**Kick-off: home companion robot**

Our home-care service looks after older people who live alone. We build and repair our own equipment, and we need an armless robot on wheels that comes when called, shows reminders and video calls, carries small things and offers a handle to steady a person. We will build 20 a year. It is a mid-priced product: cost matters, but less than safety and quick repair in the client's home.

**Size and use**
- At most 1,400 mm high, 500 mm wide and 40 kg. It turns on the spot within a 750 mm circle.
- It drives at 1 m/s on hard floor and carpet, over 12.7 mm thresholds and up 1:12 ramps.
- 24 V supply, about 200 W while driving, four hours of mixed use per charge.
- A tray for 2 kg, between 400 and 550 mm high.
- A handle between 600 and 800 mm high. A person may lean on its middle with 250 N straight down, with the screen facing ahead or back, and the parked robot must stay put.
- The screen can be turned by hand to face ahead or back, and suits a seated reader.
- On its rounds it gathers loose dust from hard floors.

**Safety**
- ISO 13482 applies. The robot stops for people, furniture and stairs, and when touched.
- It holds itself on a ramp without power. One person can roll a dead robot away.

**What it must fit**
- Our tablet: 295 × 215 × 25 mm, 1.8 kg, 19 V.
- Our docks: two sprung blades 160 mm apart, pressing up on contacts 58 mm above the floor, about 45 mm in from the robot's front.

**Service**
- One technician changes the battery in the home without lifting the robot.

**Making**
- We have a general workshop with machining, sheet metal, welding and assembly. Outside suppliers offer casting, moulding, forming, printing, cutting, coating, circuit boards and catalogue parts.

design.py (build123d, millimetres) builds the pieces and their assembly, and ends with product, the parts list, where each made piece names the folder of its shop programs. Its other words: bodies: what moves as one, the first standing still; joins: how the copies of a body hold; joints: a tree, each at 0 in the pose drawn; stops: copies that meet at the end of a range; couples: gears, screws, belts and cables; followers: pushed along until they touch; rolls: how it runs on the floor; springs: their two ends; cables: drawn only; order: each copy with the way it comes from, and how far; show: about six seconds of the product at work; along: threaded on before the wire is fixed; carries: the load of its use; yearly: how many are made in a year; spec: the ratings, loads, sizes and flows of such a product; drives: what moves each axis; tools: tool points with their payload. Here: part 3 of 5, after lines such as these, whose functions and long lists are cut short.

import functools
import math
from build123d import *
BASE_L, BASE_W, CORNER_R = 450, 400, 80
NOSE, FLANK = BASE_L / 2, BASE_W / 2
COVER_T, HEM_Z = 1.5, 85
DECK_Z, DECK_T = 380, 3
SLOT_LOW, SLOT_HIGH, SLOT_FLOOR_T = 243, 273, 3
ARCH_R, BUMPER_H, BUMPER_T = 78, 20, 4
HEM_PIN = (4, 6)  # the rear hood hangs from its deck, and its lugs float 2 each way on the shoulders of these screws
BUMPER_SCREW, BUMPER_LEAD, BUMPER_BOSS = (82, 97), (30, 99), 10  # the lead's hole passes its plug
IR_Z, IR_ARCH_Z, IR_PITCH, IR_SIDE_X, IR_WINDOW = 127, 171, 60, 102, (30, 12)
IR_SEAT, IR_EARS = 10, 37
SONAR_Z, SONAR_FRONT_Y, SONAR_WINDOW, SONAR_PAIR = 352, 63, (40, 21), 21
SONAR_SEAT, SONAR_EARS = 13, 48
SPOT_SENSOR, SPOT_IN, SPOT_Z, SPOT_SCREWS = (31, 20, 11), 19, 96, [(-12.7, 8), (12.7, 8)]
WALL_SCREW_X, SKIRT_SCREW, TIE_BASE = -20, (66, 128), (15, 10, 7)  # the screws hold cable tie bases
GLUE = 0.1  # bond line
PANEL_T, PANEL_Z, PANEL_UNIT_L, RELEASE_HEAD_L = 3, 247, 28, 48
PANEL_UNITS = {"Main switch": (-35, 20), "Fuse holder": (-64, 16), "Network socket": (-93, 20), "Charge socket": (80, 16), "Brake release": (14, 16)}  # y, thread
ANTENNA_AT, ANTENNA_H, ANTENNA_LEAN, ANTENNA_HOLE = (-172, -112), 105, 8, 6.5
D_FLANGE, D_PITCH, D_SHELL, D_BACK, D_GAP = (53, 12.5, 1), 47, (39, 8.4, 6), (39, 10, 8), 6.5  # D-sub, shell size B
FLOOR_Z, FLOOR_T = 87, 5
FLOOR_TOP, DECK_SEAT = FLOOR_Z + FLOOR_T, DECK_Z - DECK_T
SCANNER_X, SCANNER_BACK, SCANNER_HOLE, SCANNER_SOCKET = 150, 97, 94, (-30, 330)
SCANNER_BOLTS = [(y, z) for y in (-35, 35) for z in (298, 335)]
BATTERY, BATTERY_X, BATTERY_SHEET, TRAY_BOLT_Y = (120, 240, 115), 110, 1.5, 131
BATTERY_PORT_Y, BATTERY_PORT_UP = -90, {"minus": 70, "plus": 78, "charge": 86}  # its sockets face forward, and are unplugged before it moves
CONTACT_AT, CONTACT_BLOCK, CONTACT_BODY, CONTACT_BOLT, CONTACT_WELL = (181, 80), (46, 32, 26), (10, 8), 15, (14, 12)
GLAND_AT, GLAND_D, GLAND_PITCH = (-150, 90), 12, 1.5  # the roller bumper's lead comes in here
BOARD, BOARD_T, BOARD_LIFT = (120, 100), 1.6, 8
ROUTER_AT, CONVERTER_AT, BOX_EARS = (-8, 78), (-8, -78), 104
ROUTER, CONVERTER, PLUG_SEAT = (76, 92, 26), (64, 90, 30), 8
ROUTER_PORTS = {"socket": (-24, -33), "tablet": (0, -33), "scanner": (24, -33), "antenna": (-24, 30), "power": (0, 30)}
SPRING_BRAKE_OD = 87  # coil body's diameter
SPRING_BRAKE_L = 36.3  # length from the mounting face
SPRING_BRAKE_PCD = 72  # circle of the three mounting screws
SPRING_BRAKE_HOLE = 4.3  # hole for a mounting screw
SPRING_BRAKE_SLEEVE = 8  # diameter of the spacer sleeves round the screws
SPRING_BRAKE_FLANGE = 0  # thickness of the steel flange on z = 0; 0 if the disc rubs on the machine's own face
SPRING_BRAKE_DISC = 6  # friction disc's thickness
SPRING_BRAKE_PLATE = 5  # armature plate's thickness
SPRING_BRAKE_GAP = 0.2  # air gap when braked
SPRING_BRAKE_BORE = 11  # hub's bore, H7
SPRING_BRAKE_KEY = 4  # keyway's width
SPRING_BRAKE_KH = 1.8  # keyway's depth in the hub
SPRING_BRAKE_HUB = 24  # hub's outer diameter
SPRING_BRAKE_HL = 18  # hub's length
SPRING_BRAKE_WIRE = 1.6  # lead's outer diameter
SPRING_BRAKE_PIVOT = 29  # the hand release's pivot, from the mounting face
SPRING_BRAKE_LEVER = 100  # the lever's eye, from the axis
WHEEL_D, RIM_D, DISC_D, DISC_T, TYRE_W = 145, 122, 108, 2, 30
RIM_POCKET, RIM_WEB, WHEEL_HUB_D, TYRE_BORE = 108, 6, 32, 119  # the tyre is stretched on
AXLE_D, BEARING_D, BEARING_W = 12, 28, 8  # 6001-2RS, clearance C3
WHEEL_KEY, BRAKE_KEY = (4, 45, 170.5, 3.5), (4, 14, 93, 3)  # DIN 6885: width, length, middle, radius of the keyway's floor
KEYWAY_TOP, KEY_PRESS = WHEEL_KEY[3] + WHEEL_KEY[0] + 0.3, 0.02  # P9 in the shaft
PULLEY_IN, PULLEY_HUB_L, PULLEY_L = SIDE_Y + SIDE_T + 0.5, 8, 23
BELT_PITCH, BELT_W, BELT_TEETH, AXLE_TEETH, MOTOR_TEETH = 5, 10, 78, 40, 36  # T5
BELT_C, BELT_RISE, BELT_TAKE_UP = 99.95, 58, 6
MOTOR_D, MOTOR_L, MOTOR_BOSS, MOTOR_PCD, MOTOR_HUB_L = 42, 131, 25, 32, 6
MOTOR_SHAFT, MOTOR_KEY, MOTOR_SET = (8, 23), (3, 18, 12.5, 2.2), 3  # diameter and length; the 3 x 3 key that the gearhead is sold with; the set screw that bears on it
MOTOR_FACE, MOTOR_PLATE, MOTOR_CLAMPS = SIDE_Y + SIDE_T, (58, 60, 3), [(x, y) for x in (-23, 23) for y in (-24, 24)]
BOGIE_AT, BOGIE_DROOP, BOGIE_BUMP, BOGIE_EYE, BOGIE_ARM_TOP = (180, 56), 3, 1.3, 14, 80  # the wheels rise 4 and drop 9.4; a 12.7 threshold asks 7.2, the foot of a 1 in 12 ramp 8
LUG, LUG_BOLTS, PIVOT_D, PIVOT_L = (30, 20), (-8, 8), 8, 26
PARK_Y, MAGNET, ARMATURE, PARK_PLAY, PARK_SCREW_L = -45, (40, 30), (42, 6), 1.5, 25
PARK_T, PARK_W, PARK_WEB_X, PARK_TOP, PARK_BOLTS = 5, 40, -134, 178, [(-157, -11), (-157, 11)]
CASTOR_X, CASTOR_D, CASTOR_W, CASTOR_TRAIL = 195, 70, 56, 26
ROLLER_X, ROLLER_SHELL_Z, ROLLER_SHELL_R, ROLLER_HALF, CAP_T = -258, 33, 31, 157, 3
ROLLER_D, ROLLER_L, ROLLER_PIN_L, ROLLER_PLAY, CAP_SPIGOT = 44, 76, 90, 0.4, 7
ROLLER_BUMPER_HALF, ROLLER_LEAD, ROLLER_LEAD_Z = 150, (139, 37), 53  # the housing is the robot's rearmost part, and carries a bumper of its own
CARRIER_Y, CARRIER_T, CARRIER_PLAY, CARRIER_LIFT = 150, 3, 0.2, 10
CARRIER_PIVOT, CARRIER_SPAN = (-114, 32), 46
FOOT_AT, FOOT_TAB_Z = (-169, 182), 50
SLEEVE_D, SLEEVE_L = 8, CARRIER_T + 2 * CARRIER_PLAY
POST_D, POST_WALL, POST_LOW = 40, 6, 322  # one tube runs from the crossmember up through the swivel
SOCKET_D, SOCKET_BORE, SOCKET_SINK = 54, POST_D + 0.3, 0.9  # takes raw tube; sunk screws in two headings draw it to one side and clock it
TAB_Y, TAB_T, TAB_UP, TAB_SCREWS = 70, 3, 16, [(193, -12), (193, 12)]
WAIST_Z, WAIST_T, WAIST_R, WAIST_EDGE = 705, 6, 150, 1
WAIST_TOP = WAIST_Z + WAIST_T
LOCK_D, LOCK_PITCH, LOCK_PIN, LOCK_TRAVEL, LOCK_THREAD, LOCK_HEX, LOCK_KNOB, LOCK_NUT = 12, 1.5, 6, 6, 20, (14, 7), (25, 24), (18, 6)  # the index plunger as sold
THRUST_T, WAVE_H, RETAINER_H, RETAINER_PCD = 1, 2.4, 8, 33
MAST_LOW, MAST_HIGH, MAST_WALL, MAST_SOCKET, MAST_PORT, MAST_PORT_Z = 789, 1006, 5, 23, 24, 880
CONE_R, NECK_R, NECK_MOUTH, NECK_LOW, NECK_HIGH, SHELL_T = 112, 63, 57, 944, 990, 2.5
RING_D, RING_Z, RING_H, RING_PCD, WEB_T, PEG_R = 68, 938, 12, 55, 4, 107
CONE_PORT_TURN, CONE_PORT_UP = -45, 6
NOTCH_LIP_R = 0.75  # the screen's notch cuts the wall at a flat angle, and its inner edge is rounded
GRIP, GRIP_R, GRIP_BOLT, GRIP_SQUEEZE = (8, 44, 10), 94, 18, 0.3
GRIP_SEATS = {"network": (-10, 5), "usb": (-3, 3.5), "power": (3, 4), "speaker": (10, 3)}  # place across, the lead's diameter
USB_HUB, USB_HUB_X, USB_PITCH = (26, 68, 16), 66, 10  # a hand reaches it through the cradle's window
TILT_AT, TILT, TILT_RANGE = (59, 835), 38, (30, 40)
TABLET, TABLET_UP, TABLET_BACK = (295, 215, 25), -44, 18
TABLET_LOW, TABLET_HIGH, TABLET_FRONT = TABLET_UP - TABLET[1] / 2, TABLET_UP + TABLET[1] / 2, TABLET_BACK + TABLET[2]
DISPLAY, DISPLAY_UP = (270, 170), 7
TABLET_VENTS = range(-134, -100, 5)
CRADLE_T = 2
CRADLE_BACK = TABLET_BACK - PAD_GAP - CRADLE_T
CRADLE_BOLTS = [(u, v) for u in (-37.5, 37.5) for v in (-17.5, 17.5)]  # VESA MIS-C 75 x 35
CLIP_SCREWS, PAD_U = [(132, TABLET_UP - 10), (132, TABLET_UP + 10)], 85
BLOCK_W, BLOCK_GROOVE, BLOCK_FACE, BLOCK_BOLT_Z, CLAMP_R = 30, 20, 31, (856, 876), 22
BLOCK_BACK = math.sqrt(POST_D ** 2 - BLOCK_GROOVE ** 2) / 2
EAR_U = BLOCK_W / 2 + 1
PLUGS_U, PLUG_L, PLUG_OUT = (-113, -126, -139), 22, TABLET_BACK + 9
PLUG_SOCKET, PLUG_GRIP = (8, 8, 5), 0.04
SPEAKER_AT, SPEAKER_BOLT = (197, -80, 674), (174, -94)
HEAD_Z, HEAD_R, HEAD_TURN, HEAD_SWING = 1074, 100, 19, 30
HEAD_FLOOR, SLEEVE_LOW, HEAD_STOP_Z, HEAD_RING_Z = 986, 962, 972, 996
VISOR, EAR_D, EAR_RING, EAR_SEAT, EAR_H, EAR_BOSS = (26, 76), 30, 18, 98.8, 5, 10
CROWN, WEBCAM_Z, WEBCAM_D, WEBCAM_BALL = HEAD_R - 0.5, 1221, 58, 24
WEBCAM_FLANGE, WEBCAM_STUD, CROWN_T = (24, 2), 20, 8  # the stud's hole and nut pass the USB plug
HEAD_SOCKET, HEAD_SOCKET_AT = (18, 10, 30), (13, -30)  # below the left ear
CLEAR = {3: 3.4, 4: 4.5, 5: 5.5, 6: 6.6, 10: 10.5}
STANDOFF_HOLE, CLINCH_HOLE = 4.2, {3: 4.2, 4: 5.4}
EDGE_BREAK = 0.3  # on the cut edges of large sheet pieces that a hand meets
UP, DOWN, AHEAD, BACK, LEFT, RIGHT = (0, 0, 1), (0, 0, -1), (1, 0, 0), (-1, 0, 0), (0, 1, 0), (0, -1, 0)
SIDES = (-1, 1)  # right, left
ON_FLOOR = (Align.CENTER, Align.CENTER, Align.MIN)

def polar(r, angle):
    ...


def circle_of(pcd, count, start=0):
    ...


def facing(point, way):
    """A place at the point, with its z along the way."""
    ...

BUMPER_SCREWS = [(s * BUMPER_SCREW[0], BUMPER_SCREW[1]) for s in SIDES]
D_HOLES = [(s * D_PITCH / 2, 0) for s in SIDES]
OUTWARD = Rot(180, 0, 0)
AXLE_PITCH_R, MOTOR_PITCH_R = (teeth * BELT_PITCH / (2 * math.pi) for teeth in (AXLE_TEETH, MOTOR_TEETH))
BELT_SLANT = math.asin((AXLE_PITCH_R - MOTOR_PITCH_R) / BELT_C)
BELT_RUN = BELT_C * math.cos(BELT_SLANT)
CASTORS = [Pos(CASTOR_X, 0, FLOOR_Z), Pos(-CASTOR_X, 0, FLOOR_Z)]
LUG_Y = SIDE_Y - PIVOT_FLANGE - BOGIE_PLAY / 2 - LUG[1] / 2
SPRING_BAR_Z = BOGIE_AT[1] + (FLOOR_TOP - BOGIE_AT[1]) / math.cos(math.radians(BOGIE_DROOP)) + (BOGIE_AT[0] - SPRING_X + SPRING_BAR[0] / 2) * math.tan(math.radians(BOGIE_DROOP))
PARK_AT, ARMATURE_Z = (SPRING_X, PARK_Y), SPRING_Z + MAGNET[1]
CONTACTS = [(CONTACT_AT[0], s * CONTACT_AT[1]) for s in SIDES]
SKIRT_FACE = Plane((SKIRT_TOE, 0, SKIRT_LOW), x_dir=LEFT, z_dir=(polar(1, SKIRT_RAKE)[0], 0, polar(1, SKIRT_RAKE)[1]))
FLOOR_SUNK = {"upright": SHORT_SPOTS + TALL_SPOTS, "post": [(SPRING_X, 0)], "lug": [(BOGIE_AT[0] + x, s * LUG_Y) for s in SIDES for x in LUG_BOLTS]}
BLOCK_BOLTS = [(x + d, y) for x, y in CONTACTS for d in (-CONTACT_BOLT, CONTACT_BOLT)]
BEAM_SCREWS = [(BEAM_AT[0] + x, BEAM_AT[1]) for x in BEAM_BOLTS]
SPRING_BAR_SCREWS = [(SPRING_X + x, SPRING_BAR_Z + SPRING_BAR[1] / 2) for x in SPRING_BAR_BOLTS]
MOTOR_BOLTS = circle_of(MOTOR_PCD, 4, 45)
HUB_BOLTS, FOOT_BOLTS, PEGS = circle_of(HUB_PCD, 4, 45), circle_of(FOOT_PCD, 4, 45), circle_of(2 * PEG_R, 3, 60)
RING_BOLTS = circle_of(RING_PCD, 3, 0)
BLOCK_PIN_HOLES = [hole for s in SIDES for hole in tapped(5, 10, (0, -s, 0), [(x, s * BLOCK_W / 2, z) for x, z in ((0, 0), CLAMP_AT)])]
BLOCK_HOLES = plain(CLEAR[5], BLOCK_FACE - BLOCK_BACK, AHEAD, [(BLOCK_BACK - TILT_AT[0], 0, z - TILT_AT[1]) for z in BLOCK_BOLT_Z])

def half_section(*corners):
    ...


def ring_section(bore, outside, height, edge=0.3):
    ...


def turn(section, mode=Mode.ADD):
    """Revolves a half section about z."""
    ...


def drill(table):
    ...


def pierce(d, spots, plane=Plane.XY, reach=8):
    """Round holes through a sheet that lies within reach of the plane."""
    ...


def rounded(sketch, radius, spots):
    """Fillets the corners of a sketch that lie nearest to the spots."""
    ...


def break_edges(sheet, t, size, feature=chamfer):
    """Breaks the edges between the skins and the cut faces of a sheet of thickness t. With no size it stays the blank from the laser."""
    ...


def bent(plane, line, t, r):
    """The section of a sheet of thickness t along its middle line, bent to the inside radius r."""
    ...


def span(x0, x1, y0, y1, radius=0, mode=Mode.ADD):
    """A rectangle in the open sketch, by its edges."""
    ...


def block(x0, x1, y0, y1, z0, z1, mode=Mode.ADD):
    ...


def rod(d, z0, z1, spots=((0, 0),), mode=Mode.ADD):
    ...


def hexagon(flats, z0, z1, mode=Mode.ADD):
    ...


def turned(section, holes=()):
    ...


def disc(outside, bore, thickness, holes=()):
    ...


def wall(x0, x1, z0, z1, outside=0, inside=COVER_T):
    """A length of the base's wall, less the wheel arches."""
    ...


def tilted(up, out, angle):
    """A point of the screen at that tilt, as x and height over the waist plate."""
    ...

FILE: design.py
def make_torso_cone():
    neck, top, web = NECK_LOW - WAIST_TOP, NECK_HIGH - WAIST_TOP, RING_Z + RING_H - WAIST_TOP
    inside, back = NECK_R - SHELL_T, CRADLE_BACK - 5.5
    with BuildPart() as cone:
        with BuildSketch(Plane.XZ) as skin:
            Polygon((PEG_R - 5, 0), (CONE_R, 0), (NECK_R, neck), (NECK_R, top), (NECK_MOUTH, top), (NECK_MOUTH, top - SHELL_T), (inside, top - 5), (inside, web + WEB_T),
                    (POST_D / 2 + 0.5, web + WEB_T), (POST_D / 2 + 0.5, web), (inside, web), (inside, neck), (CONE_R - SHELL_T - 1.3, 6), (PEG_R - 5, 3), align=None)
            rounded(skin, 4, [(NECK_R, top)])
        revolve(axis=Axis.Z)
        rod(5.5, -4, 0, PEGS)
        for half, high in ((FLANK, TABLET_HIGH + 4), (47, TABLET_HIGH + 17)):  # the notch that the screen tilts in, and the microphone's
            with BuildSketch(Plane.XZ):
                Polygon(tilted(high, back, TILT_RANGE[1]), tilted(0, back, sum(TILT_RANGE) / 2), tilted(-100, back, TILT_RANGE[0]), tilted(-100, 100, TILT_RANGE[0]), tilted(high, 100, TILT_RANGE[1]), align=None)
            extrude(amount=half, both=True, mode=Mode.SUBTRACT)
        lining = cone.faces().filter_by(GeomType.CONE).sort_by(SortBy.AREA)[-2]
        notch = [face for face in cone.faces().filter_by(GeomType.PLANE) if face.normal_at().X > 0.5 and face.normal_at().Z > 0]
        fillet([edge for face in notch for edge in face.edges() if edge in lining.edges()], NOTCH_LIP_R)
        with BuildSketch(Plane.YZ.rotated((0, 0, CONE_PORT_TURN)).offset(PEG_R - 15)):  # the screen's leads leave here
            RectangleRounded(32, 24, 5)
        extrude(amount=30, mode=Mode.SUBTRACT)
        pierce(CLEAR[4], RING_BOLTS, Plane.XY.offset(web), WEB_T)
        pierce(9, [(0, HEAD_STOP_Z - WAIST_TOP)], Plane.YZ.offset(-NECK_R))  # the driver's way to the head's stop screw
    return cone.part


def make_cord_grip():
    """A comb behind the cone's port: each lead is pressed through a narrow mouth into a seat that squeezes its jacket."""
    with BuildPart() as comb:
        Box(*GRIP, align=ON_FLOOR)
        fillet(comb.edges().filter_by(Axis.Z), 2)
        with BuildSketch(Plane.YZ):
            for across, d in GRIP_SEATS.values():
                with Locations((across, CONE_PORT_UP)):
                    Circle((d - GRIP_SQUEEZE) / 2)
                span(across - 0.35 * d, across + 0.35 * d, CONE_PORT_UP, GRIP[2])
        extrude(amount=GRIP[0], both=True, mode=Mode.SUBTRACT)
        rod(CLEAR[3], 0, GRIP[2], [(0, s * GRIP_BOLT) for s in SIDES], Mode.SUBTRACT)
    return comb.part


# ================================================================ screen
def tilt_block_outline():
    """The tilt block from the side, about the pivot."""
    back, face, top = BLOCK_BACK - TILT_AT[0], BLOCK_FACE - TILT_AT[0], BLOCK_BOLT_Z[1] + 8 - TILT_AT[1]
    with BuildSketch() as outline:
        Polygon((back, -21), (-13, -21), polar(9, -45), (0, 9), (face, 9), (face, top), (back, top), align=None)
        rounded(outline, 6, [(face, 9)])
        Circle(9)
    return outline.sketch


def make_tilt_block():
    with BuildPart() as body:
        with BuildSketch(Plane.XZ):
            add(tilt_block_outline())
        extrude(amount=BLOCK_W / 2, both=True)
        block(-TILT_AT[0], POST_D / 2 + 0.5 - TILT_AT[0], -BLOCK_GROOVE / 2, BLOCK_GROOVE / 2, -100, 100, Mode.SUBTRACT)  # the groove's edges bear on the mast
        drill(BLOCK_PIN_HOLES + BLOCK_HOLES)
    return body.part


def make_tilt_ear():
    u, w = EAR_U + CRADLE_T / 2, CRADLE_BACK - CRADLE_T / 2
    swing = TILT_RANGE[1] - TILT_RANGE[0] - 2 * math.degrees(0.15 / CLAMP_R)
    with BuildPart() as ear:
        extrude(bent(Plane.XZ, [(u, 0), (u, w), (CRADLE_BOLTS[-1][0] + 8, w)], CRADLE_T, CRADLE_T), amount=25, both=True)
        with BuildSketch(Plane.YZ.offset(EAR_U)) as cheek:
            Polygon((-25, 0), (-11, -CLAMP_R - 9), (11, -CLAMP_R - 9), (25, 0), align=None)
            rounded(cheek, 5, [(s * 11, -CLAMP_R - 9) for s in SIDES])
            with BuildLine(mode=Mode.PRIVATE) as path:
                CenterArc((0, 0), CLAMP_R, -90 - swing / 2, swing)
            SlotArc(path.edge(), 5.3, mode=Mode.SUBTRACT)
        extrude(amount=CRADLE_T)
        pierce(5.3, [(0, 0)], Plane.YZ.offset(u))
        pierce(CLINCH_HOLE[4], CRADLE_BOLTS[2:], Plane.XY.offset(w))
    return ear.part


def make_cradle(edge=EDGE_BREAK):
    back, front, half = CRADLE_BACK + CRADLE_T / 2, TABLET_FRONT + CRADLE_T / 2, TABLET[0] / 2
    low, high = TABLET_LOW - CRADLE_T / 2, TABLET_HIGH + 0.5 + CRADLE_T / 2
    with BuildPart() as cradle:
        with BuildSketch(Plane.XY.offset(CRADLE_BACK)):
            span(5 - half, half - 5, TABLET_LOW + 14, TABLET_HIGH - 5, 8)
            span(-8, 8, 2, 52, 6, Mode.SUBTRACT)  # the driver's way to the tilt block's screws
            span(-50, 50, -120, -40, 12, Mode.SUBTRACT)  # air for the tablet
        extrude(amount=CRADLE_T)
        for u in (-67, 43):  # two hooks below, one above
            extrude(bent(Plane.YZ.offset(u), [(low + 20, back), (low, back), (low, front), (low + 12, front)], CRADLE_T, CRADLE_T), amount=24)
        extrude(bent(Plane.YZ, [(high - 8, back), (high, back), (high, front), (high - 12, front)], CRADLE_T, CRADLE_T), amount=44, both=True)
        extrude(bent(Plane.XZ.offset(-TABLET_UP), [(10 - half, back), (-half - CRADLE_T / 2, back), (-half - CRADLE_T / 2, TABLET_BACK + 10)], CRADLE_T, CRADLE_T), amount=15, both=True)
        break_edges(cradle, CRADLE_T, edge)
        pierce(CLEAR[4], CRADLE_BOLTS, Plane.XY.offset(back))
        pierce(CLINCH_HOLE[3], CLIP_SCREWS, Plane.XY.offset(back))
    return cradle.part


def make_tablet_clip():
    u, w = TABLET[0] / 2 + CRADLE_T / 2, CRADLE_BACK - CRADLE_T / 2
    with BuildPart() as clip:
        extrude(bent(Plane.XZ.offset(-TABLET_UP), [(CLIP_SCREWS[0][0] - 7, w), (u, w), (u, TABLET_BACK + 10)], CRADLE_T, CRADLE_T), amount=17, both=True)
        with BuildSketch(Plane.XY.offset(w)):  # slots, to set the clip against the tablet
            with Locations(*CLIP_SCREWS):
                SlotCenterToCenter(2, CLEAR[3])
        extrude(amount=CRADLE_T, both=True, mode=Mode.SUBTRACT)
    return clip.part


# ================================================================ head
def lune(angles, half_width):
    """A wedge about the ears' axis, between two elevations."""
    with BuildSketch(Plane.XZ) as wedge:
        Polygon((0, 0), *[polar(2 * HEAD_R, angle) for angle in angles], align=None)
    return extrude(wedge.sketch, amount=half_width, both=True, mode=Mode.PRIVATE)


def make_head():
    floor, low, seat, ring = (z - HEAD_Z for z in (HEAD_FLOOR, SLEEVE_LOW, MAST_HIGH, HEAD_RING_Z))
    bore, slot = POST_D / 2 + 0.2, HEAD_SWING + 10
    with BuildPart() as head:
        Sphere(HEAD_R, rotation=(0, 0, 180))
        block(-HEAD_R, HEAD_R, -EAR_SEAT, EAR_SEAT, floor, CROWN, Mode.INTERSECT)
        with BuildPart(mode=Mode.SUBTRACT):  # the room, less the bosses for the ears and the webcam
            Sphere(HEAD_R - SHELL_T, rotation=(0, 0, 180))
            block(-HEAD_R, HEAD_R, EAR_BOSS - EAR_SEAT, EAR_SEAT - EAR_BOSS, floor + WEB_T, HEAD_R, Mode.INTERSECT)
            rod(WEBCAM_STUD + 12, CROWN - CROWN_T, HEAD_R, mode=Mode.SUBTRACT)
        add(lune((VISOR[0] + 8, VISOR[1] - 8), 55), mode=Mode.SUBTRACT)  # a hand's way in under the visor
        rod(POST_D + 10, low, seat + WEB_T)  # sleeve on the mast, with the groove of its friction ring
        turn([(0, low), (bore + 1, low), (bore, low + 1), (bore, ring - 1.55), (bore + 1.8, ring - 1.55), (bore + 1.8, ring + 1.55), (bore, ring + 1.55), (bore, seat), (14, seat), (14, seat + WEB_T), (0, seat + WEB_T)], Mode.SUBTRACT)
        with BuildSketch(Plane.XZ.rotated((0, 0, 180 - slot))):
            span(bore - 1, POST_D, HEAD_STOP_Z - HEAD_Z - 3.8, HEAD_STOP_Z - HEAD_Z + 3.8)
        revolve(axis=Axis.Z, revolution_arc=2 * slot, mode=Mode.SUBTRACT)
        rod(WEBCAM_STUD + 0.4, CROWN - CROWN_T, CROWN, mode=Mode.SUBTRACT)
        rod(WEBCAM_FLANGE[0] + 0.4, CROWN - WEBCAM_FLANGE[1], CROWN, mode=Mode.SUBTRACT)
        for s in SIDES:
            pierce(5, [(0, 0)], Plane.XZ.offset(s * EAR_SEAT), 11)
    return head.part


def make_visor():
    with BuildPart() as visor:
        Sphere(HEAD_R + SHELL_T, rotation=(0, 0, 180))
        Sphere(HEAD_R + 0.3, rotation=(0, 0, 180), mode=Mode.SUBTRACT)
        add(lune(VISOR, EAR_SEAT + 3), mode=Mode.INTERSECT)
        with Locations(*[facing((0, s * EAR_SEAT, 0), (0, s, 0)) for s in SIDES]):
            add(turned(half_section((0, 0), (EAR_D / 2, 0), (EAR_D / 2, EAR_H, 1.2), (EAR_RING / 2 + 2, EAR_H), (EAR_RING / 2, EAR_H - 1.2), (EAR_RING / 2 - 2, EAR_H), (0, EAR_H))))
        pierce(CLEAR[4], [(0, 0)], Plane.XZ, 2 * HEAD_R)
    return visor.part


# ================================================================ standard parts
CAP_HEADS = {3: (5.5, 2.5), 4: (7, 3), 5: (8.5, 4), 6: (10, 5)}  # head, key
BUTTON_HEADS = {3: (5.7, 1.65, 2), 4: (7.6, 2.2, 2.5), 5: (9.5, 2.75, 3)}  # head, height, key
SMALL_KEYS = {3: 2, 4: 2.5, 5: 3, 6: 4}
NUTS = {("ISO4032", 5): (8, 4.7), ("ISO7040", 5): (8, 4.7), ("ISO4035", 6): (10, 3.2), ("ISO4032", 10): (16, 8.4)}  # flats, height
WASHERS = {4: (4.3, 9, 0.8), 5: (5.3, 10, 1)}  # bore, outside, thickness
CLINCH_BODIES = {3: (6.3, 1.5), 4: (7.9, 2)}  # outside, height
TAPPING_HEADS = {2.2: (4.2, 1.8), 2.9: (5.5, 2.4)}


@functools.cache
def make_standard(name):
    """A screw, nut, washer, pin or insert by its standard name."""
    kind, size = name.split()
    d, length = ([float(v) for v in size.lstrip("M").split("x")] + [0])[:2]
    r = d / 2
    shank = [(0, -length), (0.78 * r, -length), (r, 0.12 * d - length)]
    with BuildPart() as part:
        if kind == "ISO4762":
            head, key = CAP_HEADS[d]
            turn(shank + half_section((r, 0), (head / 2, 0), (head / 2, d, 0.1 * d), (0, d)))
            hexagon(key, 0.45 * d, d, Mode.SUBTRACT)
        elif kind == "ISO7380":
            head, height, key = BUTTON_HEADS[d]
            turn(shank + [(r, 0), (head / 2, 0), (head / 2, 0.15 * height), (0.45 * head, 0.4 * height), (0.35 * head, 0.75 * height), (0.22 * head, height), (0, height)])
            hexagon(key, 0.35 * height, height, Mode.SUBTRACT)
        elif kind == "ISO10642":
            turn(shank + [(r, -0.62 * d), (1.12 * d, 0), (0, 0)])
            hexagon(SMALL_KEYS[d], -0.4 * d, 0, Mode.SUBTRACT)
        elif kind == "ISO4026":
            turn(shank + [(r, 0), (0, 0)])
            hexagon(r, -0.4 * length, 0, Mode.SUBTRACT)
        elif kind == "TAPPING":
            head, height = TAPPING_HEADS[d]
            turn([(0, -length), (0.2 * r, -length), (r, 0.8 * d - length), (r, 0), (head / 2, 0), (head / 2, 0.55 * height), (0.33 * head, height), (0, height)])
            for angle in (0, 90):
                with Locations(Location((0, 0, height), (0, 0, angle))):
                    Box(0.5 * head, 0.12 * head, height, mode=Mode.SUBTRACT)
        elif kind == "ISO2338":
            turn(half_section((0, 0), (r, 0, 0.1 * d), (r, length, 0.1 * d), (0, length)))
        elif kind in ("ISO7089", "NYLON"):
            rod(WASHERS[d][1], 0, WASHERS[d][2])
            pierce(WASHERS[d][0], [(0, 0)])
        else:
            if kind == "INSERT":
                rod(d + 1, -length, 0)
            elif kind == "STANDOFF":
                rod(STANDOFF_HOLE, 0, length)
            elif kind == "CLINCH":
                rod(CLINCH_HOLE[d], -0.9, 0)
                rod(CLINCH_BODIES[d][0], 0, CLINCH_BODIES[d][1])
            else:
                flats, height = NUTS[kind, d]
                hexagon(flats, 0, height)
                if kind == "ISO7040":
                    rod(flats - 1, height, height + 0.3 * d)  # nylon collar
            pierce(d, [(0, 0)], reach=20)
    return part.part


def make_bearing_inner_ring():
    return turned(ring_section(AXLE_D, 17.1, BEARING_W))


def make_bearing_outer_ring():
    return turned(half_section((8.65, 0.3), (12, 0.3), (12, 0), (BEARING_D / 2, 0, 0.3), (BEARING_D / 2, BEARING_W, 0.3), (12, BEARING_W), (12, BEARING_W - 0.3), (8.65, BEARING_W - 0.3)))


def make_key(width, length, middle, floor):
    with BuildPart() as key:
        with BuildSketch(Plane.YZ.offset(floor)):
            with Locations((0, middle)):
                SlotOverall(length, width, rotation=90)
        extrude(amount=width)
    return key.part


def make_flanged_bush(bore, outside, flange, thickness, length):
    return turned(half_section((bore / 2, thickness - length), (outside / 2, thickness - length, 0.5), (outside / 2, 0), (flange / 2, 0), (flange / 2, thickness), (bore / 2, thickness, 0.3 * thickness)))


def make_wave_washer():
    """Three waves, at their working height."""
    rise = (WAVE_H - 0.6) / 2
    rims = [Edge.make_spline([(*polar(r, a), rise + rise * math.cos(math.radians(3 * a))) for a in range(0, 360, 10)], periodic=True) for r in (21.75, 25.8)]
    with BuildPart() as washer:
        extrude(Face.make_surface_from_curves(*rims), amount=0.6, dir=UP)
    return washer.part


def make_disc_spring():
    return turned([(5, 0), (5, 0.5), (2.6, 0.6), (2.6, 0.1)])


def make_o_ring():
    with BuildPart() as ring:
        Torus(POST_D / 2 + 1.25, 1.25)
    return ring.part


def make_grommet(hole, bore, flange, panel):
    r, inside, outside, low = hole / 2, bore / 2, hole - bore / 2, -panel - flange
    return turned(half_section((inside, low, 0.4), (outside, low, 0.8), (outside, -panel, 0.8), (r, -panel), (r, 0), (outside, 0, 0.8), (outside, flange, 0.8), (inside, flange, 0.4)))


def make_large_washer():
    return disc(15, 5.3, 1)


def make_toe_washer():
    return disc(9, 3.2, 0.8)


def make_shoulder_screw():
    """The shoulder stands on z = 0."""
    r, high = HEM_PIN[0] / 2, HEM_PIN[1]
    with BuildPart() as screw:
        turn(half_section((0, -7), (1.5, -7, 0.3), (1.5, -1.5), (1.1, -1.5), (1.1, 0), (r, 0), (r, high), (3.5, high), (3.5, high + 3, 0.3), (0, high + 3)))
        hexagon(2, high + 1, high + 3, Mode.SUBTRACT)
    return screw.part


def make_cable_gland():
    with BuildPart() as gland:
        turn(half_section((0, -8), (GLAND_D / 2, -8, 0.8), (GLAND_D / 2, 0), (7, 0), (7, 18, 3), (0, 18)))
        for z in (0, 8):
            hexagon(15, z, z + 5)
        pierce(3.1, [(0, 0)], reach=20)
    return gland.part


def make_lock_body():
    """The thread runs down from z = 0."""
    with BuildPart() as body:
        turn(half_section((0, -LOCK_THREAD), (LOCK_D / 2, -LOCK_THREAD, 0.9), (LOCK_D / 2, 0), (0, 0)))
        hexagon(LOCK_HEX[0], 0, LOCK_HEX[1])
        pierce(LOCK_PIN + 0.06, [(0, 0)], reach=LOCK_THREAD)
    return body.part


def make_lock_pin():
    low, r, high = LOCK_HEX[1] + 0.3, LOCK_KNOB[0] / 2, LOCK_KNOB[1]
    return turned(half_section((0, -LOCK_THREAD - LOCK_TRAVEL), (LOCK_PIN / 2, -LOCK_THREAD - LOCK_TRAVEL, 0.5), (LOCK_PIN / 2, low), (0.62 * r, low), (0.62 * r, low + 0.35 * high),
                               (r, low + 0.6 * high), (r, low + high, 4), (0, low + high)))


def make_lock_nut():
    with BuildPart() as nut:
        hexagon(LOCK_NUT[0], 0, LOCK_NUT[1])
        pierce(LOCK_D, [(0, 0)])
    return nut.part


def make_tie_base():
    with BuildPart() as base:
        Box(*TIE_BASE, align=ON_FLOOR)
        fillet(base.edges().filter_by(Axis.Z), 2)
        for s in SIDES:  # eyes for the tie
            block(s * 3.5, s * 5.5, -TIE_BASE[1], TIE_BASE[1], 1.5, TIE_BASE[2] - 1.5, Mode.SUBTRACT)
        pierce(3, [(0, 0)])
    return base.part


def make_blanking_plug():
    """Its slit shank has a barb, which springs out under the deck."""
    shank, foot = ANTENNA_HOLE / 2 - 0.1, -DECK_T - 3
    with BuildPart() as plug:
        turn(half_section((2.2, foot), (shank - 0.3, foot), (shank + 0.5, -DECK_T - 0.5), (shank, -DECK_T - 0.1), (shank, 0), (6, 0), (6, 2, 1), (0, 2), (0, 0), (2.2, 0)))
        block(-0.8, 0.8, -6, 6, foot, 0, Mode.SUBTRACT)
    return plug.part


# ================================================================ bought units of the drives
def make_gear_motor():
    """The gearhead's face lies on z = 0; the socket for motor and encoder stands out along x."""
    r = MOTOR_D / 2
    with BuildPart() as motor:
        turn(half_section((0, -MOTOR_L), (r - 2, -MOTOR_L, 1), (r - 2, 14 - MOTOR_L), (r - 0.2, 14 - MOTOR_L, 1), (r - 0.2, -50), (r, -50), (r, 0, 0.4),
                          (MOTOR_BOSS / 2, 0), (MOTOR_BOSS / 2, 2), (4.1, 2), (4.1, -8), (0, -8)))
        block(r - 5, r + 3, -8, 8, 2 - MOTOR_L, 12 - MOTOR_L)
        rod(4, -8, 0, MOTOR_BOLTS, Mode.SUBTRACT)
    return motor.part


def make_gear_motor_shaft():
    (d, long), (width, length, middle, floor) = MOTOR_SHAFT, MOTOR_KEY
    with BuildPart() as shaft:
        turn(half_section((0, -8), (d / 2, -8), (d / 2, long, 0.4), (0, long)))
        add(make_key(width - KEY_PRESS, length - KEY_PRESS, middle, floor), mode=Mode.SUBTRACT)
    return shaft.part


def pulley(teeth, hub, hub_l, bore, set_screw, flange=0):
    """The teeth lie at the same height on both pulleys."""
    tip, foot, edge = teeth * BELT_PITCH / (2 * math.pi) - 0.5, PULLEY_HUB_L - hub_l, 1.5 * bool(flange)
    with BuildSketch(Plane.XY.offset(PULLEY_HUB_L + edge)) as toothed:
        Circle(tip)
        with PolarLocations(tip, teeth):
            Polygon((0.3, 1.7), (-1.95, 0.9), (-1.95, -0.9), (0.3, -1.7), align=None, mode=Mode.SUBTRACT)
    extrude(toothed.sketch, amount=PULLEY_L - PULLEY_HUB_L - 2 * edge)
    rod(hub, foot, PULLEY_HUB_L)
    for z in (PULLEY_HUB_L, PULLEY_L - edge) if flange else ():
        rod(flange, z, z + edge)
    rod(bore, 0, PULLEY_L, mode=Mode.SUBTRACT)
    pierce(set_screw, [(0, foot + hub_l / 2)], Plane.YZ.offset(hub / 2), hub / 2)


def make_axle_pulley():
    with BuildPart() as wheel:
        pulley(AXLE_TEETH, 40, PULLEY_HUB_L, AXLE_D, 5)
        block(0, KEYWAY_TOP, -WHEEL_KEY[0] / 2, WHEEL_KEY[0] / 2, 0, PULLEY_L, Mode.SUBTRACT)
    return wheel.part


def make_motor_pulley():
    with BuildPart() as wheel:
        pulley(MOTOR_TEETH, 23, MOTOR_HUB_L, MOTOR_SHAFT[0], MOTOR_SET, flange=62)
        block(0, MOTOR_KEY[3] + MOTOR_KEY[0] + 0.2, -MOTOR_KEY[0] / 2, MOTOR_KEY[0] / 2, 0, PULLEY_L, Mode.SUBTRACT)
    return wheel.part


def belt_point(s, out):
    """The point that lies s along the belt, clockwise from the top of the axle's pulley, and so far outside the pitch line."""
    wrap = MOTOR_PITCH_R * (math.pi - 2 * BELT_SLANT)
    first, second = (min(max(s - start, 0), BELT_RUN) for start in (0, BELT_RUN + wrap))
    angle = math.pi / 2 - BELT_SLANT - min(max(s - BELT_RUN, 0), wrap) / MOTOR_PITCH_R - max(s - 2 * BELT_RUN - wrap, 0) / AXLE_PITCH_R
    share = (first - second) / BELT_RUN
    r = AXLE_PITCH_R + share * (MOTOR_PITCH_R - AXLE_PITCH_R) + out
    return share * BELT_C + r * math.cos(angle), r * math.sin(angle)


def make_belt():
    tooth = [(-1.325, -0.45), (-0.888, -1.7), (0.888, -1.7), (1.325, -0.45)]
    tops = [belt_point(s, 0.5) for s in (0, BELT_RUN)]
    with BuildPart() as belt:
        with BuildSketch():
            with BuildLine():
                Line(*tops)
                ThreePointArc(tops[1], (BELT_C + MOTOR_PITCH_R + 0.5, 0), (tops[1][0], -tops[1][1]))
                Line(*[(x, -y) for x, y in tops[::-1]])
                ThreePointArc((tops[0][0], -tops[0][1]), (-AXLE_PITCH_R - 0.5, 0), tops[0])
            make_face()
            Polygon(*[belt_point((k + 0.5) * BELT_PITCH + s, out) for k in range(BELT_TEETH) for s, out in tooth][::-1], align=None, mode=Mode.SUBTRACT)
        extrude(amount=BELT_W / 2, both=True)
    return belt.part


def spring_brake_helper(d, low, high):
    """Upright round bars where the three screws pass."""
    with BuildPart() as bars:
        with Locations(*[(SPRING_BRAKE_PCD / 2 * math.cos(math.radians(a)), SPRING_BRAKE_PCD / 2 * math.sin(math.radians(a)), (low + high) / 2) for a in (90, 210, 330)]):
            Cylinder(d / 2, high - low)
    return bars.part

def make_spring_brake_body():
    low = SPRING_BRAKE_FLANGE + SPRING_BRAKE_DISC + SPRING_BRAKE_PLATE + SPRING_BRAKE_GAP
    with BuildPart() as body:
        with Locations((0, 0, (low + SPRING_BRAKE_L) / 2)):
            Cylinder(SPRING_BRAKE_OD / 2, SPRING_BRAKE_L - low)
        chamfer(body.edges().group_by(Axis.Z)[-1], 0.01 * SPRING_BRAKE_OD)
        with Locations((0, 0, SPRING_BRAKE_L)):
            Cylinder(SPRING_BRAKE_PCD * 0.36, 1.6, mode=Mode.SUBTRACT)  # shallow recess on the back
        add(spring_brake_helper(SPRING_BRAKE_SLEEVE, 0, low + 1))
        if SPRING_BRAKE_FLANGE:
            with Locations((0, 0, SPRING_BRAKE_FLANGE / 2)):
                Cylinder(SPRING_BRAKE_OD / 2, SPRING_BRAKE_FLANGE)
        with Locations((0, 0, SPRING_BRAKE_L / 2)):
            Cylinder(SPRING_BRAKE_HUB / 2 + 0.5, SPRING_BRAKE_L, mode=Mode.SUBTRACT)
        add(spring_brake_helper(SPRING_BRAKE_HOLE, 0, SPRING_BRAKE_L), mode=Mode.SUBTRACT)
        with Locations((0, -SPRING_BRAKE_OD / 2, low + 0.3 * (SPRING_BRAKE_L - low))):
            Box(2 * SPRING_BRAKE_WIRE + 1, 6, SPRING_BRAKE_WIRE + 1, mode=Mode.SUBTRACT)  # where the leads come out
        for s in SIDES:  # pivots of the hand release
            pierce(5.1, [(0, SPRING_BRAKE_PIVOT)], Plane.YZ.offset(s * SPRING_BRAKE_OD / 2), 4)
    return body.part


def make_spring_brake_plate():
    low = SPRING_BRAKE_FLANGE + SPRING_BRAKE_DISC
    with BuildPart() as plate:
        with Locations((0, 0, low + SPRING_BRAKE_PLATE / 2)):
            Cylinder(SPRING_BRAKE_OD / 2 - 0.5, SPRING_BRAKE_PLATE)
            Cylinder(SPRING_BRAKE_HUB / 2 + 0.5, SPRING_BRAKE_PLATE, mode=Mode.SUBTRACT)
        add(spring_brake_helper(SPRING_BRAKE_SLEEVE + 0.4, low, low + SPRING_BRAKE_PLATE), mode=Mode.SUBTRACT)  # it slides on the sleeves
    return plate.part


def make_spring_brake_rotor():
    with BuildPart() as rotor:
        with Locations((0, 0, SPRING_BRAKE_FLANGE + SPRING_BRAKE_DISC / 2)):
            Cylinder((SPRING_BRAKE_PCD - SPRING_BRAKE_SLEEVE) / 2 - 1, SPRING_BRAKE_DISC)
        with Locations((0, 0, SPRING_BRAKE_FLANGE + SPRING_BRAKE_HL / 2)):
            Cylinder(SPRING_BRAKE_HUB / 2, SPRING_BRAKE_HL)
            Cylinder(SPRING_BRAKE_BORE / 2, SPRING_BRAKE_HL, mode=Mode.SUBTRACT)
            Box(SPRING_BRAKE_KEY, SPRING_BRAKE_BORE / 2 + SPRING_BRAKE_KH, SPRING_BRAKE_HL, align=(Align.CENTER, Align.MIN, Align.CENTER), mode=Mode.SUBTRACT)
    return rotor.part


def make_spring_brake_leads():
    low = SPRING_BRAKE_FLANGE + SPRING_BRAKE_DISC + SPRING_BRAKE_PLATE + SPRING_BRAKE_GAP
    with BuildPart() as leads:  # the first 15 mm of about 300
        with Locations(*[Location((x, -SPRING_BRAKE_OD / 2 - 6, low + 0.3 * (SPRING_BRAKE_L - low)), (90, 0, 0)) for x in (-0.55 * SPRING_BRAKE_WIRE, 0.55 * SPRING_BRAKE_WIRE)]):
            Cylinder(SPRING_BRAKE_WIRE / 2, 17.5)
    return leads.part


def make_spring_brake_lever():
    """The hand release, about its pivots: a yoke over the coil body, and a lever with an eye for the wire."""
    inside = SPRING_BRAKE_OD / 2 + 1
    with BuildPart() as lever:
        with BuildSketch():
            Circle(inside + 2.5)
            Circle(inside, mode=Mode.SUBTRACT)
            span(-SPRING_BRAKE_OD, SPRING_BRAKE_OD, 5, SPRING_BRAKE_OD, mode=Mode.SUBTRACT)
        extrude(amount=5, both=True)
        with BuildSketch():
            span(-6, 6, -inside - 1, -SPRING_BRAKE_LEVER - 7, 1)
        extrude(amount=2, both=True)
        pierce(2.5, [(0, -SPRING_BRAKE_LEVER)])
        with Locations(*[(s * (inside - 1), 0) for s in SIDES]):
            Cylinder(2.5, 5, rotation=(0, 90, 0))
    return lever.part


def make_parking_magnet():
    r, high = MAGNET[0] / 2, MAGNET[1]
    return turned(half_section((2.5, 0), (r, 0, 0.5), (r, high), (r - 3, high), (r - 3, high - 0.5), (r / 2, high - 0.5), (r / 2, high), (0, high), (0, 12), (2.5, 12)))


def make_parking_armature():
    return turned(ring_section(5, *ARMATURE))


def make_tyre():
    with BuildPart() as tyre:
        with BuildSketch(Plane.XZ) as tread:
            span(TYRE_BORE / 2, WHEEL_D / 2, -TYRE_W / 2, TYRE_W / 2)
            fillet(tread.vertices().group_by(Axis.X)[-1], 8)
        revolve(axis=Axis.Z)
    return tyre.part


def make_castor_stem():
    with BuildPart() as stem:
        turn(half_section((0, -36), (4.5, -36), (4.5, -3), (5, -3), (5, 15, 1), (0, 15)))
        hexagon(16, -3, 0)
    return stem.part


def make_castor_fork():
    axle = CASTOR_D / 2 - FLOOR_Z
    with BuildPart() as fork:
        with BuildSketch(Plane.XZ):
            with Locations((CASTOR_TRAIL, axle)):
                Circle(CASTOR_D / 2 - 2)
            span(-8, 8, axle, -10)
        extrude(amount=7, both=True)
        rod(22, -15, -3.1)
        rod(9.2, -36.2, 0, mode=Mode.SUBTRACT)
        pierce(8.2, [(CASTOR_TRAIL, axle)], Plane.XZ)
    return fork.part


def make_castor_wheels():
    """Both wheels on their axle, about z."""
    half, r = CASTOR_W / 2, CASTOR_D / 2
    side = [(4, 7.5), (r, 7.5, 2), (r, half - 4, 3), (r - 7, half - 4), (r - 8, half - 3), (r / 2, half - 1), (0, half)]
    return turned(half_section(*[(x, -z, *edge) for x, z, *edge in side[::-1]], *side))


# ================================================================ other bought units
def make_battery():
    with BuildPart() as battery:
        Box(*BATTERY, align=ON_FLOOR)
        fillet(battery.edges(), 4)
        block(BATTERY[0] / 2, BATTERY[0] / 2 + 8, BATTERY_PORT_Y - 8, BATTERY_PORT_Y + 8, BATTERY_PORT_UP["minus"] - 5, BATTERY_PORT_UP["charge"] + 5)  # keyed sockets for load and charge
    return battery.part


def make_scanner():
    """Hangs head down; z = 0 is the floor."""
    with BuildPart() as scanner:
        block(SCANNER_BACK - SCANNER_X, SCANNER_X - SCANNER_BACK, -51, 51, SLOT_HIGH + 4, DECK_SEAT - 5)
        fillet(scanner.edges().filter_by(Axis.Z).group_by(Axis.X)[-1], 30)
        pierce(5, SCANNER_BOLTS, Plane.YZ.offset(SCANNER_BACK - SCANNER_X), 9)
        with Locations((SCANNER_SOCKET[0], 0, SCANNER_SOCKET[1])):
            Cylinder(6, 114, rotation=(90, 0, 0))  # sockets for supply and network
    return scanner.part


def make_scanner_hood():
    return turned(half_section((0, 222), (40, 222, 3), (40, 236), (37, 236), (45, SLOT_HIGH + 4), (0, SLOT_HIGH + 4)))


def flanged_box(size):
    with BuildPart() as box:
        Box(*size, align=ON_FLOOR)
        fillet(box.edges().filter_by(Axis.Z), 4)
        Box(24, BOX_EARS + 10, 2, align=ON_FLOOR)
        pierce(CLEAR[3], [(0, s * BOX_EARS / 2) for s in SIDES])
    return box.part


def make_router():
    with BuildPart() as body:
        add(flanged_box(ROUTER))
        with Locations(*[(x, y, ROUTER[2]) for x, y in ROUTER_PORTS.values()]):
            Box(12, 9, 12, mode=Mode.SUBTRACT)  # sockets
    return body.part


def make_usb_hub():
    with BuildPart() as body:
        Box(*USB_HUB, align=ON_FLOOR)
        fillet(body.edges().filter_by(Axis.Z), 4)
        with Locations((0, 0, USB_HUB[2])):
            with GridLocations(0, USB_PITCH, 1, 6):
                Box(12.5, 5.5, 10, mode=Mode.SUBTRACT)  # sockets
    return body.part


def make_usb_socket():
    with BuildPart() as socket:
        Box(*HEAD_SOCKET, align=ON_FLOOR)
        fillet(socket.edges().filter_by(Axis.Z), 2)
        with Locations((0, 0, HEAD_SOCKET[2])):
            Box(12.5, 5.5, 18, mode=Mode.SUBTRACT)
    return socket.part


def make_converter():
    with BuildPart() as converter:
        add(flanged_box(CONVERTER))
        with Locations((0, 0, CONVERTER[2])):
            with GridLocations(8, 0, 7, 1):
                Box(4, 90, 16, mode=Mode.SUBTRACT)  # cooling fins
    return converter.part


def make_ranger():
    with BuildPart() as ranger:
        block(0.3 - IR_WINDOW[0] / 2, IR_WINDOW[0] / 2 - 0.3, 0.3 - IR_WINDOW[1] / 2, IR_WINDOW[1] / 2 - 0.3, 2, IR_SEAT + 5)
        with BuildSketch(Plane.XY.offset(IR_SEAT)):
            SlotOverall(IR_EARS + 7.5, 7.5)
        extrude(amount=1.5)
        rod(7, 2, 3, [(-9, 0), (9, 0)], Mode.SUBTRACT)  # lenses
        rod(2.6, IR_SEAT, IR_SEAT + 1.5, [(s * IR_EARS / 2, 0) for s in SIDES], Mode.SUBTRACT)
        block(-5, 5, 0, 10, IR_SEAT + 0.5, IR_SEAT + 5)  # socket
    return ranger.part


def make_sonar_board():
    with BuildPart() as board:
        block(-SONAR_EARS / 2 - 4, SONAR_EARS / 2 + 4, -12, 12, SONAR_SEAT, SONAR_SEAT + BOARD_T)
        block(-6, 6, -11, -5, SONAR_SEAT, SONAR_SEAT + 5)  # socket
        rod(2.6, SONAR_SEAT, SONAR_SEAT + BOARD_T, [(s * SONAR_EARS / 2, 0) for s in SIDES], Mode.SUBTRACT)
    return board.part


def make_sonar_cans():
    pair = [(s * SONAR_PAIR / 2, 0) for s in SIDES]
    with BuildPart() as cans:
        rod(16, 1.5, SONAR_SEAT, pair)
        rod(12.5, 1.5, 2.5, pair, Mode.SUBTRACT)
        block(-4, 4, -7, -4, SONAR_SEAT - 3, SONAR_SEAT)  # crystal
        block(-8, 8, -5, -4, SONAR_SEAT - 1, SONAR_SEAT)
    return cans.part


def make_floor_sensor():
    """It looks along -y from y = 0."""
    wide, high, thick = SPOT_SENSOR
    with BuildPart() as sensor:
        block(-wide / 2, wide / 2, 0, high, -thick / 2, thick / 2)
        fillet(sensor.edges().filter_by(Axis.Z), 1)
        block(-9, 9, 0, 0.6, -3.5, 3.5, Mode.SUBTRACT)  # window
        pierce(3.2, SPOT_SCREWS)
    return sensor.part


def make_bumper():
    """Its ends are dead, and take a screw each. The lead leaves through a moulded boss that lines the cover's hole."""
    with BuildPart() as bumper:
        wall(ARCH_R - 10, BASE_L, HEM_Z, HEM_Z + BUMPER_H, -BUMPER_T, -GLUE)
        pierce(CLEAR[3], BUMPER_SCREWS[1:], Plane.XZ, BASE_W)
        with BuildSketch(Plane.YZ.offset(NOSE + GLUE)):
            with Locations(BUMPER_LEAD):
                Circle(BUMPER_BOSS / 2 - 0.1)
        extrude(amount=-BUMPER_T)
    return bumper.part


def make_roller_bumper():
    """The same strip, round the back of the roller housing."""
    with BuildPart() as bumper:
        with BuildSketch(Plane.XZ):
            with Locations((0, ROLLER_SHELL_Z)):
                Circle(ROLLER_SHELL_R + BUMPER_T)
                Circle(ROLLER_SHELL_R + GLUE, mode=Mode.SUBTRACT)
            span(-2 * ROLLER_SHELL_R, 0, ROLLER_SHELL_Z - BUMPER_H / 2, ROLLER_SHELL_Z + BUMPER_H / 2, mode=Mode.INTERSECT)
        extrude(amount=ROLLER_BUMPER_HALF, both=True)
        with BuildSketch(Plane.YZ.offset(-ROLLER_SHELL_R - 1)):
            with Locations(ROLLER_LEAD):
                Circle(BUMPER_BOSS / 2 - 0.1)
        extrude(amount=BUMPER_T)
    return bumper.part


def d_flange():
    """The flange of a D-sub stands on z = 0; the leads enter behind it."""
    with BuildSketch() as flange:
        RectangleRounded(*D_FLANGE[:2], 1)
        with Locations(*D_HOLES):
            Circle(1.55, mode=Mode.SUBTRACT)
    extrude(flange.sketch, amount=D_FLANGE[2])
    block(-D_BACK[0] / 2, D_BACK[0] / 2, -D_BACK[1] / 2, D_BACK[1] / 2, -D_BACK[2], 0)


def d_shell(inset, mode=Mode.ADD):
    with BuildSketch(Plane.XY.offset(D_FLANGE[2])) as shell:
        Trapezoid(D_SHELL[0] - 2 * inset, D_SHELL[1] - 2 * inset, 80)
        fillet(shell.vertices(), 2.5 - inset)
    extrude(shell.sketch, amount=D_SHELL[2], mode=mode)


def make_cover_plug():
    with BuildPart() as plug:
        d_flange()
        d_shell(-0.5)
        d_shell(0, Mode.SUBTRACT)
    return plug.part


def make_cover_socket():
    with BuildPart() as socket:
        d_flange()
        d_shell(0.1)
        chamfer(socket.edges().group_by(Axis.Z)[-1], 2)
    return socket.part


def make_stop_button():
    return turned(half_section((0, -34), (10, -34, 1), (10, -14), (11, -14), (11, 0), (13, 0), (13, 6), (0, 6)))


def make_stop_head():
    return turned(half_section((0, 6), (15, 6), (15, 15), (13.5, 17), (8, 18), (0, 18)))


def make_panel_nut(thread):
    with BuildPart() as nut:
        hexagon(thread + 4, -4, 0)
        pierce(thread, [(0, 0)])
    return nut.part


def make_panel_unit(thread, mouth):
    """A round unit for one panel hole: a rocker or cap stands out of it, a socket's mouth is sunk into it."""
    with BuildPart() as unit:
        turn(half_section((0, -PANEL_UNIT_L), (thread / 2 - 1, -PANEL_UNIT_L), (thread / 2 - 1, -12), (thread / 2, -12), (thread / 2, 0), (thread / 2 + 2, 0), (thread / 2 + 2, 2.5, 0.8), (0, 2.5)))
        if mouth:
            block(-0.3 * thread, 0.3 * thread, -0.25 * thread, 0.25 * thread, 2.5, 2.5 + mouth, Mode.ADD if mouth > 0 else Mode.SUBTRACT)
    return unit.part


def make_release_head():
    with BuildPart() as head:
        add(make_panel_unit(PANEL_UNITS["Brake release"][1], 0))
        rod(10, -RELEASE_HEAD_L, -PANEL_UNIT_L)
        pierce(6.1, [(0, 0)], reach=RELEASE_HEAD_L - 2)
        pierce(2.5, [(0, 0)], reach=RELEASE_HEAD_L)  # the wire's way
    return head.part


def make_release_knob():
    return turned(half_section((0, 3 - RELEASE_HEAD_L), (3, 3 - RELEASE_HEAD_L), (3, 2.5), (5, 2.5), (5, 9), (10, 11), (10, 16, 1.5), (0, 16)))


def make_antenna():
    with BuildPart() as antenna:
        turn(half_section((0, -11), (3, -11), (3, 0), (6, 0), (6, 3), (4.8, 3), (4.8, 10), (0, 10)))
        with Locations(Location((0, 0, 8), (0, -ANTENNA_LEAN, 0))):
            add(turned(half_section((0, 0), (4.5, 0), (4.5, 45), (3, ANTENNA_H - 8, 1), (0, ANTENNA_H - 8))))
    return antenna.part


def make_ball_foot():
    """z = 0 is the bottom of the ball."""
    return turned(half_section((7.6, 7.5), (7.6, 5), (10, 5), (12, 8), (12, 16, 2), (7, 16), (7, 22), (11, 22), (11, 26, 1.5), (3, 26), (3, FOOT_TAB_Z + 6, 0.5), (0, FOOT_TAB_Z + 6), (0, 15.1), (7.6, 15.1)))


def make_foot_ball():
    with BuildPart() as ball:
        with Locations((0, 0, 7.5)):
            Sphere(7.5)
    return ball.part


def make_knob():
    with BuildPart() as knob:
        turn(half_section((0, -15), (2.5, -15, 0.5), (2.5, 0), (7, 0), (7, 9), (11, 11), (11, 26, 2), (0, 26)))
        rod(3, 10, 26, circle_of(23, 10), Mode.SUBTRACT)
    return knob.part


def make_floor_roller():
    return turned([(r, z - ROLLER_L / 2) for r, z in ring_section(6.2, ROLLER_D, ROLLER_L, 1)])


def make_tablet():
    half = TABLET[0] / 2
    with BuildPart() as tablet:
        block(-half, half, TABLET_LOW, TABLET_HIGH, TABLET_BACK, TABLET_FRONT)
        fillet(tablet.edges(), 3)
        with BuildSketch(Plane.XY.offset(TABLET_FRONT - 9)):  # seam between lid and body
            span(-half, half, TABLET_LOW, TABLET_HIGH)
            span(1 - half, half - 1, TABLET_LOW + 1, TABLET_HIGH - 1, 2, Mode.SUBTRACT)
        extrude(amount=1, mode=Mode.SUBTRACT)
        with Locations((0, TABLET_UP + DISPLAY_UP, TABLET_FRONT)):
            Box(DISPLAY[0] + 2.4, DISPLAY[1] + 2.4, 4, mode=Mode.SUBTRACT)
        block(-22, 22, TABLET_LOW + 12, TABLET_LOW + 21, TABLET_FRONT, TABLET_FRONT + 2)  # the lid's swivel hinge
        for s in SIDES:
            block(s * 22, s * 24, TABLET_LOW, TABLET_LOW + 12, TABLET_FRONT - 9, TABLET_FRONT, Mode.SUBTRACT)
        rod(8, TABLET_FRONT, TABLET_FRONT + 0.8, [(u, TABLET_LOW + 16) for u in (-130, -112, -99, -86)])
        rod(3, TABLET_FRONT - 0.5, TABLET_FRONT, [(u, TABLET_LOW + 16) for u in (88, 98, 108, 118)], Mode.SUBTRACT)
        for s in SIDES:  # seams of the bezel, above and below the display
            v = TABLET_UP + DISPLAY_UP + s * (DISPLAY[1] / 2 + 3)
            block(-half, half, v - 0.4, v + 0.4, TABLET_FRONT - 0.5, TABLET_FRONT, Mode.SUBTRACT)
        block(130, 138, TABLET_LOW + 6, TABLET_LOW + 21, TABLET_FRONT - 0.8, TABLET_FRONT, Mode.SUBTRACT)  # fingerprint reader
        for v in TABLET_VENTS:
            block(-half, 3 - half, v - 1.2, v + 1.2, PLUG_OUT - 5, PLUG_OUT + 4, Mode.SUBTRACT)
        for u in PLUGS_U:
            with Locations((u, TABLET_LOW + PLUG_SOCKET[1] / 2, PLUG_OUT)):
                Box(*PLUG_SOCKET, mode=Mode.SUBTRACT)
        for s in SIDES:
            for v in (-15, 5, 22):  # side ports
                block(s * half, s * (half - 4), v - 6, v + 6, PLUG_OUT - 3, PLUG_OUT + 2, Mode.SUBTRACT)
    return tablet.part


def make_display():
    with BuildPart() as display:
        with Locations((0, TABLET_UP + DISPLAY_UP, TABLET_FRONT - 2)):
            Box(*DISPLAY, 1, align=ON_FLOOR)
    return display.part


def make_plug():
    with BuildPart() as plug:
        block(-5.5, 5.5, -PLUG_L, 0, -4, 4)
        fillet(plug.edges().filter_by(Axis.Y), 2)
        Box(PLUG_SOCKET[0] + PLUG_GRIP, PLUG_SOCKET[1] - 0.5, PLUG_SOCKET[2] + PLUG_GRIP, align=(Align.CENTER, Align.MIN, Align.CENTER))
    return plug.part


def make_microphone():
    """y = 0 lies on the cradle's upper hook."""
    with BuildPart() as microphone:
        block(-44, 44, 0, 12, 22, 80)
        fillet(microphone.edges().filter_by(Axis.Z), 4)
        with Locations(*[(s * 37, 6, 78) for s in SIDES]):
            add(turned(half_section((0, 0), (5.5, 0), (5.5, 12), (7, 12), (7, 39, 1.5), (0, 39))))
    return microphone.part


def make_speaker():
    """About its middle, z up; the stalk reaches the handle."""
    stalk, top = (SPEAKER_BOLT[0] - SPEAKER_AT[0], SPEAKER_BOLT[1] - SPEAKER_AT[1]), WAIST_Z - SPEAKER_AT[2]
    with BuildPart() as speaker:
        with Locations(Rot(0, 72, 0)):
            add(turned(half_section((0, -21), (28, -21, 6), (28, 23, 9), (17, 23), (17, 21), (0, 22))))
        rod(13, 5, top, [stalk])
        rod(4, top - 9, top, [stalk], Mode.SUBTRACT)
    return speaker.part


def make_webcam_foot():
    top, low = WEBCAM_Z - HEAD_Z - CROWN, -CROWN_T - 6
    with BuildPart() as foot:
        turn([(0, low), (WEBCAM_STUD / 2, low), (WEBCAM_STUD / 2, -WEBCAM_FLANGE[1]), (WEBCAM_FLANGE[0] / 2, -WEBCAM_FLANGE[1]), (WEBCAM_FLANGE[0] / 2, -0.3), (8, 0), (6.5, 3), (6.5, 14), (11, 22), (0, 22)])
        with Locations((0, 0, top)):
            Sphere(WEBCAM_D / 2 + 0.05, mode=Mode.SUBTRACT)
            Sphere(WEBCAM_BALL / 2)  # the ball that the camera turns on
        rod(7, 14, top)
        rod(4, low, top + WEBCAM_BALL, mode=Mode.SUBTRACT)
    return foot.part


def make_webcam():
    """The lens looks along z; y is up."""
    r = WEBCAM_D / 2
    with BuildPart() as webcam:
        Sphere(r)
        turn([(0, r - 4), (5, r - 5), (6, r - 5), (9, r - 2.5), (13, r - 2.5), (13, r + 1), (0, r + 1)], Mode.SUBTRACT)
        turn([(r - 0.6, -0.3), (r + 1, -0.3), (r + 1, 0.3), (r - 0.6, 0.3)], Mode.SUBTRACT)  # seam between its halves
        with Locations(Rot(-105, 0, 0)):  # snapshot button
            add(turned(half_section((0, r - 2), (5, r - 2), (5, r + 0.5, 0.6), (0, r + 0.5))))
        Sphere(WEBCAM_BALL / 2 + 0.02, mode=Mode.SUBTRACT)
        with BuildSketch(Plane.YZ):
            Polygon((0, 3.9), (0, -3.9), (-r, -3.9 - 0.37 * r), (-r, 3.9 + 0.37 * r), align=None)
        extrude(amount=3.6, both=True, mode=Mode.SUBTRACT)
    return webcam.part


# ================================================================ standard parts: name, size and the place of each copy
def standing(z, spots):
    return [Pos(x, y, z) for x, y in spots]


def hanging(z, spots):
    return [Pos(x, y, z) * OUTWARD for x, y in spots]


def sideways(y, spots, way=1):
    """On both sides at that distance from the middle, heads outward or, with way = -1, inward."""
    return [facing((x, s * y, z), (0, s * way, 0)) for s in SIDES for x, z in spots]


def radial(z, length, spots):
    """Screws that point at the axis of the post or the mast, from so far outside its wall."""
    return [facing((*polar(POST_D / 2 + length, angle), z + up), (*polar(1, angle), 0)) for angle, up in spots]


def outward(places, u):
    return [place * Pos(0, 0, u) for place in places]


def within(places, z, spots):
    return [place * Pos(x, y, z) for place in places for x, y in spots]


STOP_PIN_X = CARRIER_PIVOT[0] - CARRIER_SPAN
SLEEVE_END = CARRIER_Y + CARRIER_T + SLEEVE_L
FEET = [(FOOT_AT[0], s * FOOT_AT[1]) for s in SIDES]
PANEL_PLACES = {name: facing((COVER_T - NOSE, y, PANEL_Z), BACK) for name, (y, _) in PANEL_UNITS.items()}
PANEL_NUTS = {size: [PANEL_PLACES[name] * Pos(0, 0, -PANEL_T) for name, (_, thread) in PANEL_UNITS.items() if thread == size] for size in (16, 20)}
SOCKET_OUT = (SOCKET_D - POST_D) / 2 - SOCKET_SINK
TOE_SCREWS = within([Location(SKIRT_FACE)], 0, [(s * TAB_Y, TAB_UP) for s in SIDES])
# The screws of drives, bogie and sockets, all set screws, the tilt screws and the castors' stems go in with medium threadlocker
STANDARD = {
    "Upright screw": ("ISO10642 M5x16", hanging(FLOOR_Z, FLOOR_SUNK["upright"])),
    "Spring post screw": ("ISO10642 M5x16", hanging(FLOOR_Z, FLOOR_SUNK["post"])),
    "Lug screw": ("ISO10642 M5x16", standing(FLOOR_TOP, FLOOR_SUNK["lug"])),
    "Pivot pin": (f"ISO2338 {PIVOT_D}x{PIVOT_L}", sideways(LUG_Y - LUG[1] / 2, [BOGIE_AT])),
    "Beam screw": ("ISO10642 M6x20", sideways(MOTOR_FACE, BEAM_SCREWS)),
    "Spring bar screw": ("ISO10642 M5x16", sideways(MOTOR_FACE, SPRING_BAR_SCREWS)),
    "Castor nut": ("ISO4032 M10", outward(CASTORS, FLOOR_T)),
    "Contact nut": ("ISO4032 M5", standing(FLOOR_Z - CONTACT_WELL[1], CONTACTS)),
    "Contact block screw": ("ISO10642 M4x16", standing(FLOOR_TOP, BLOCK_BOLTS)),
    "Magnet screw": ("ISO10642 M5x25", hanging(SPRING_BAR_Z, [PARK_AT])),
    "Armature screw": (f"ISO4762 M5x{PARK_SCREW_L}", standing(PARK_TOP + PARK_PLAY, [PARK_AT])),  # sets the play, on a level floor
    "Armature nut": ("ISO4032 M5", standing(ARMATURE_Z + ARMATURE[1], [PARK_AT])),
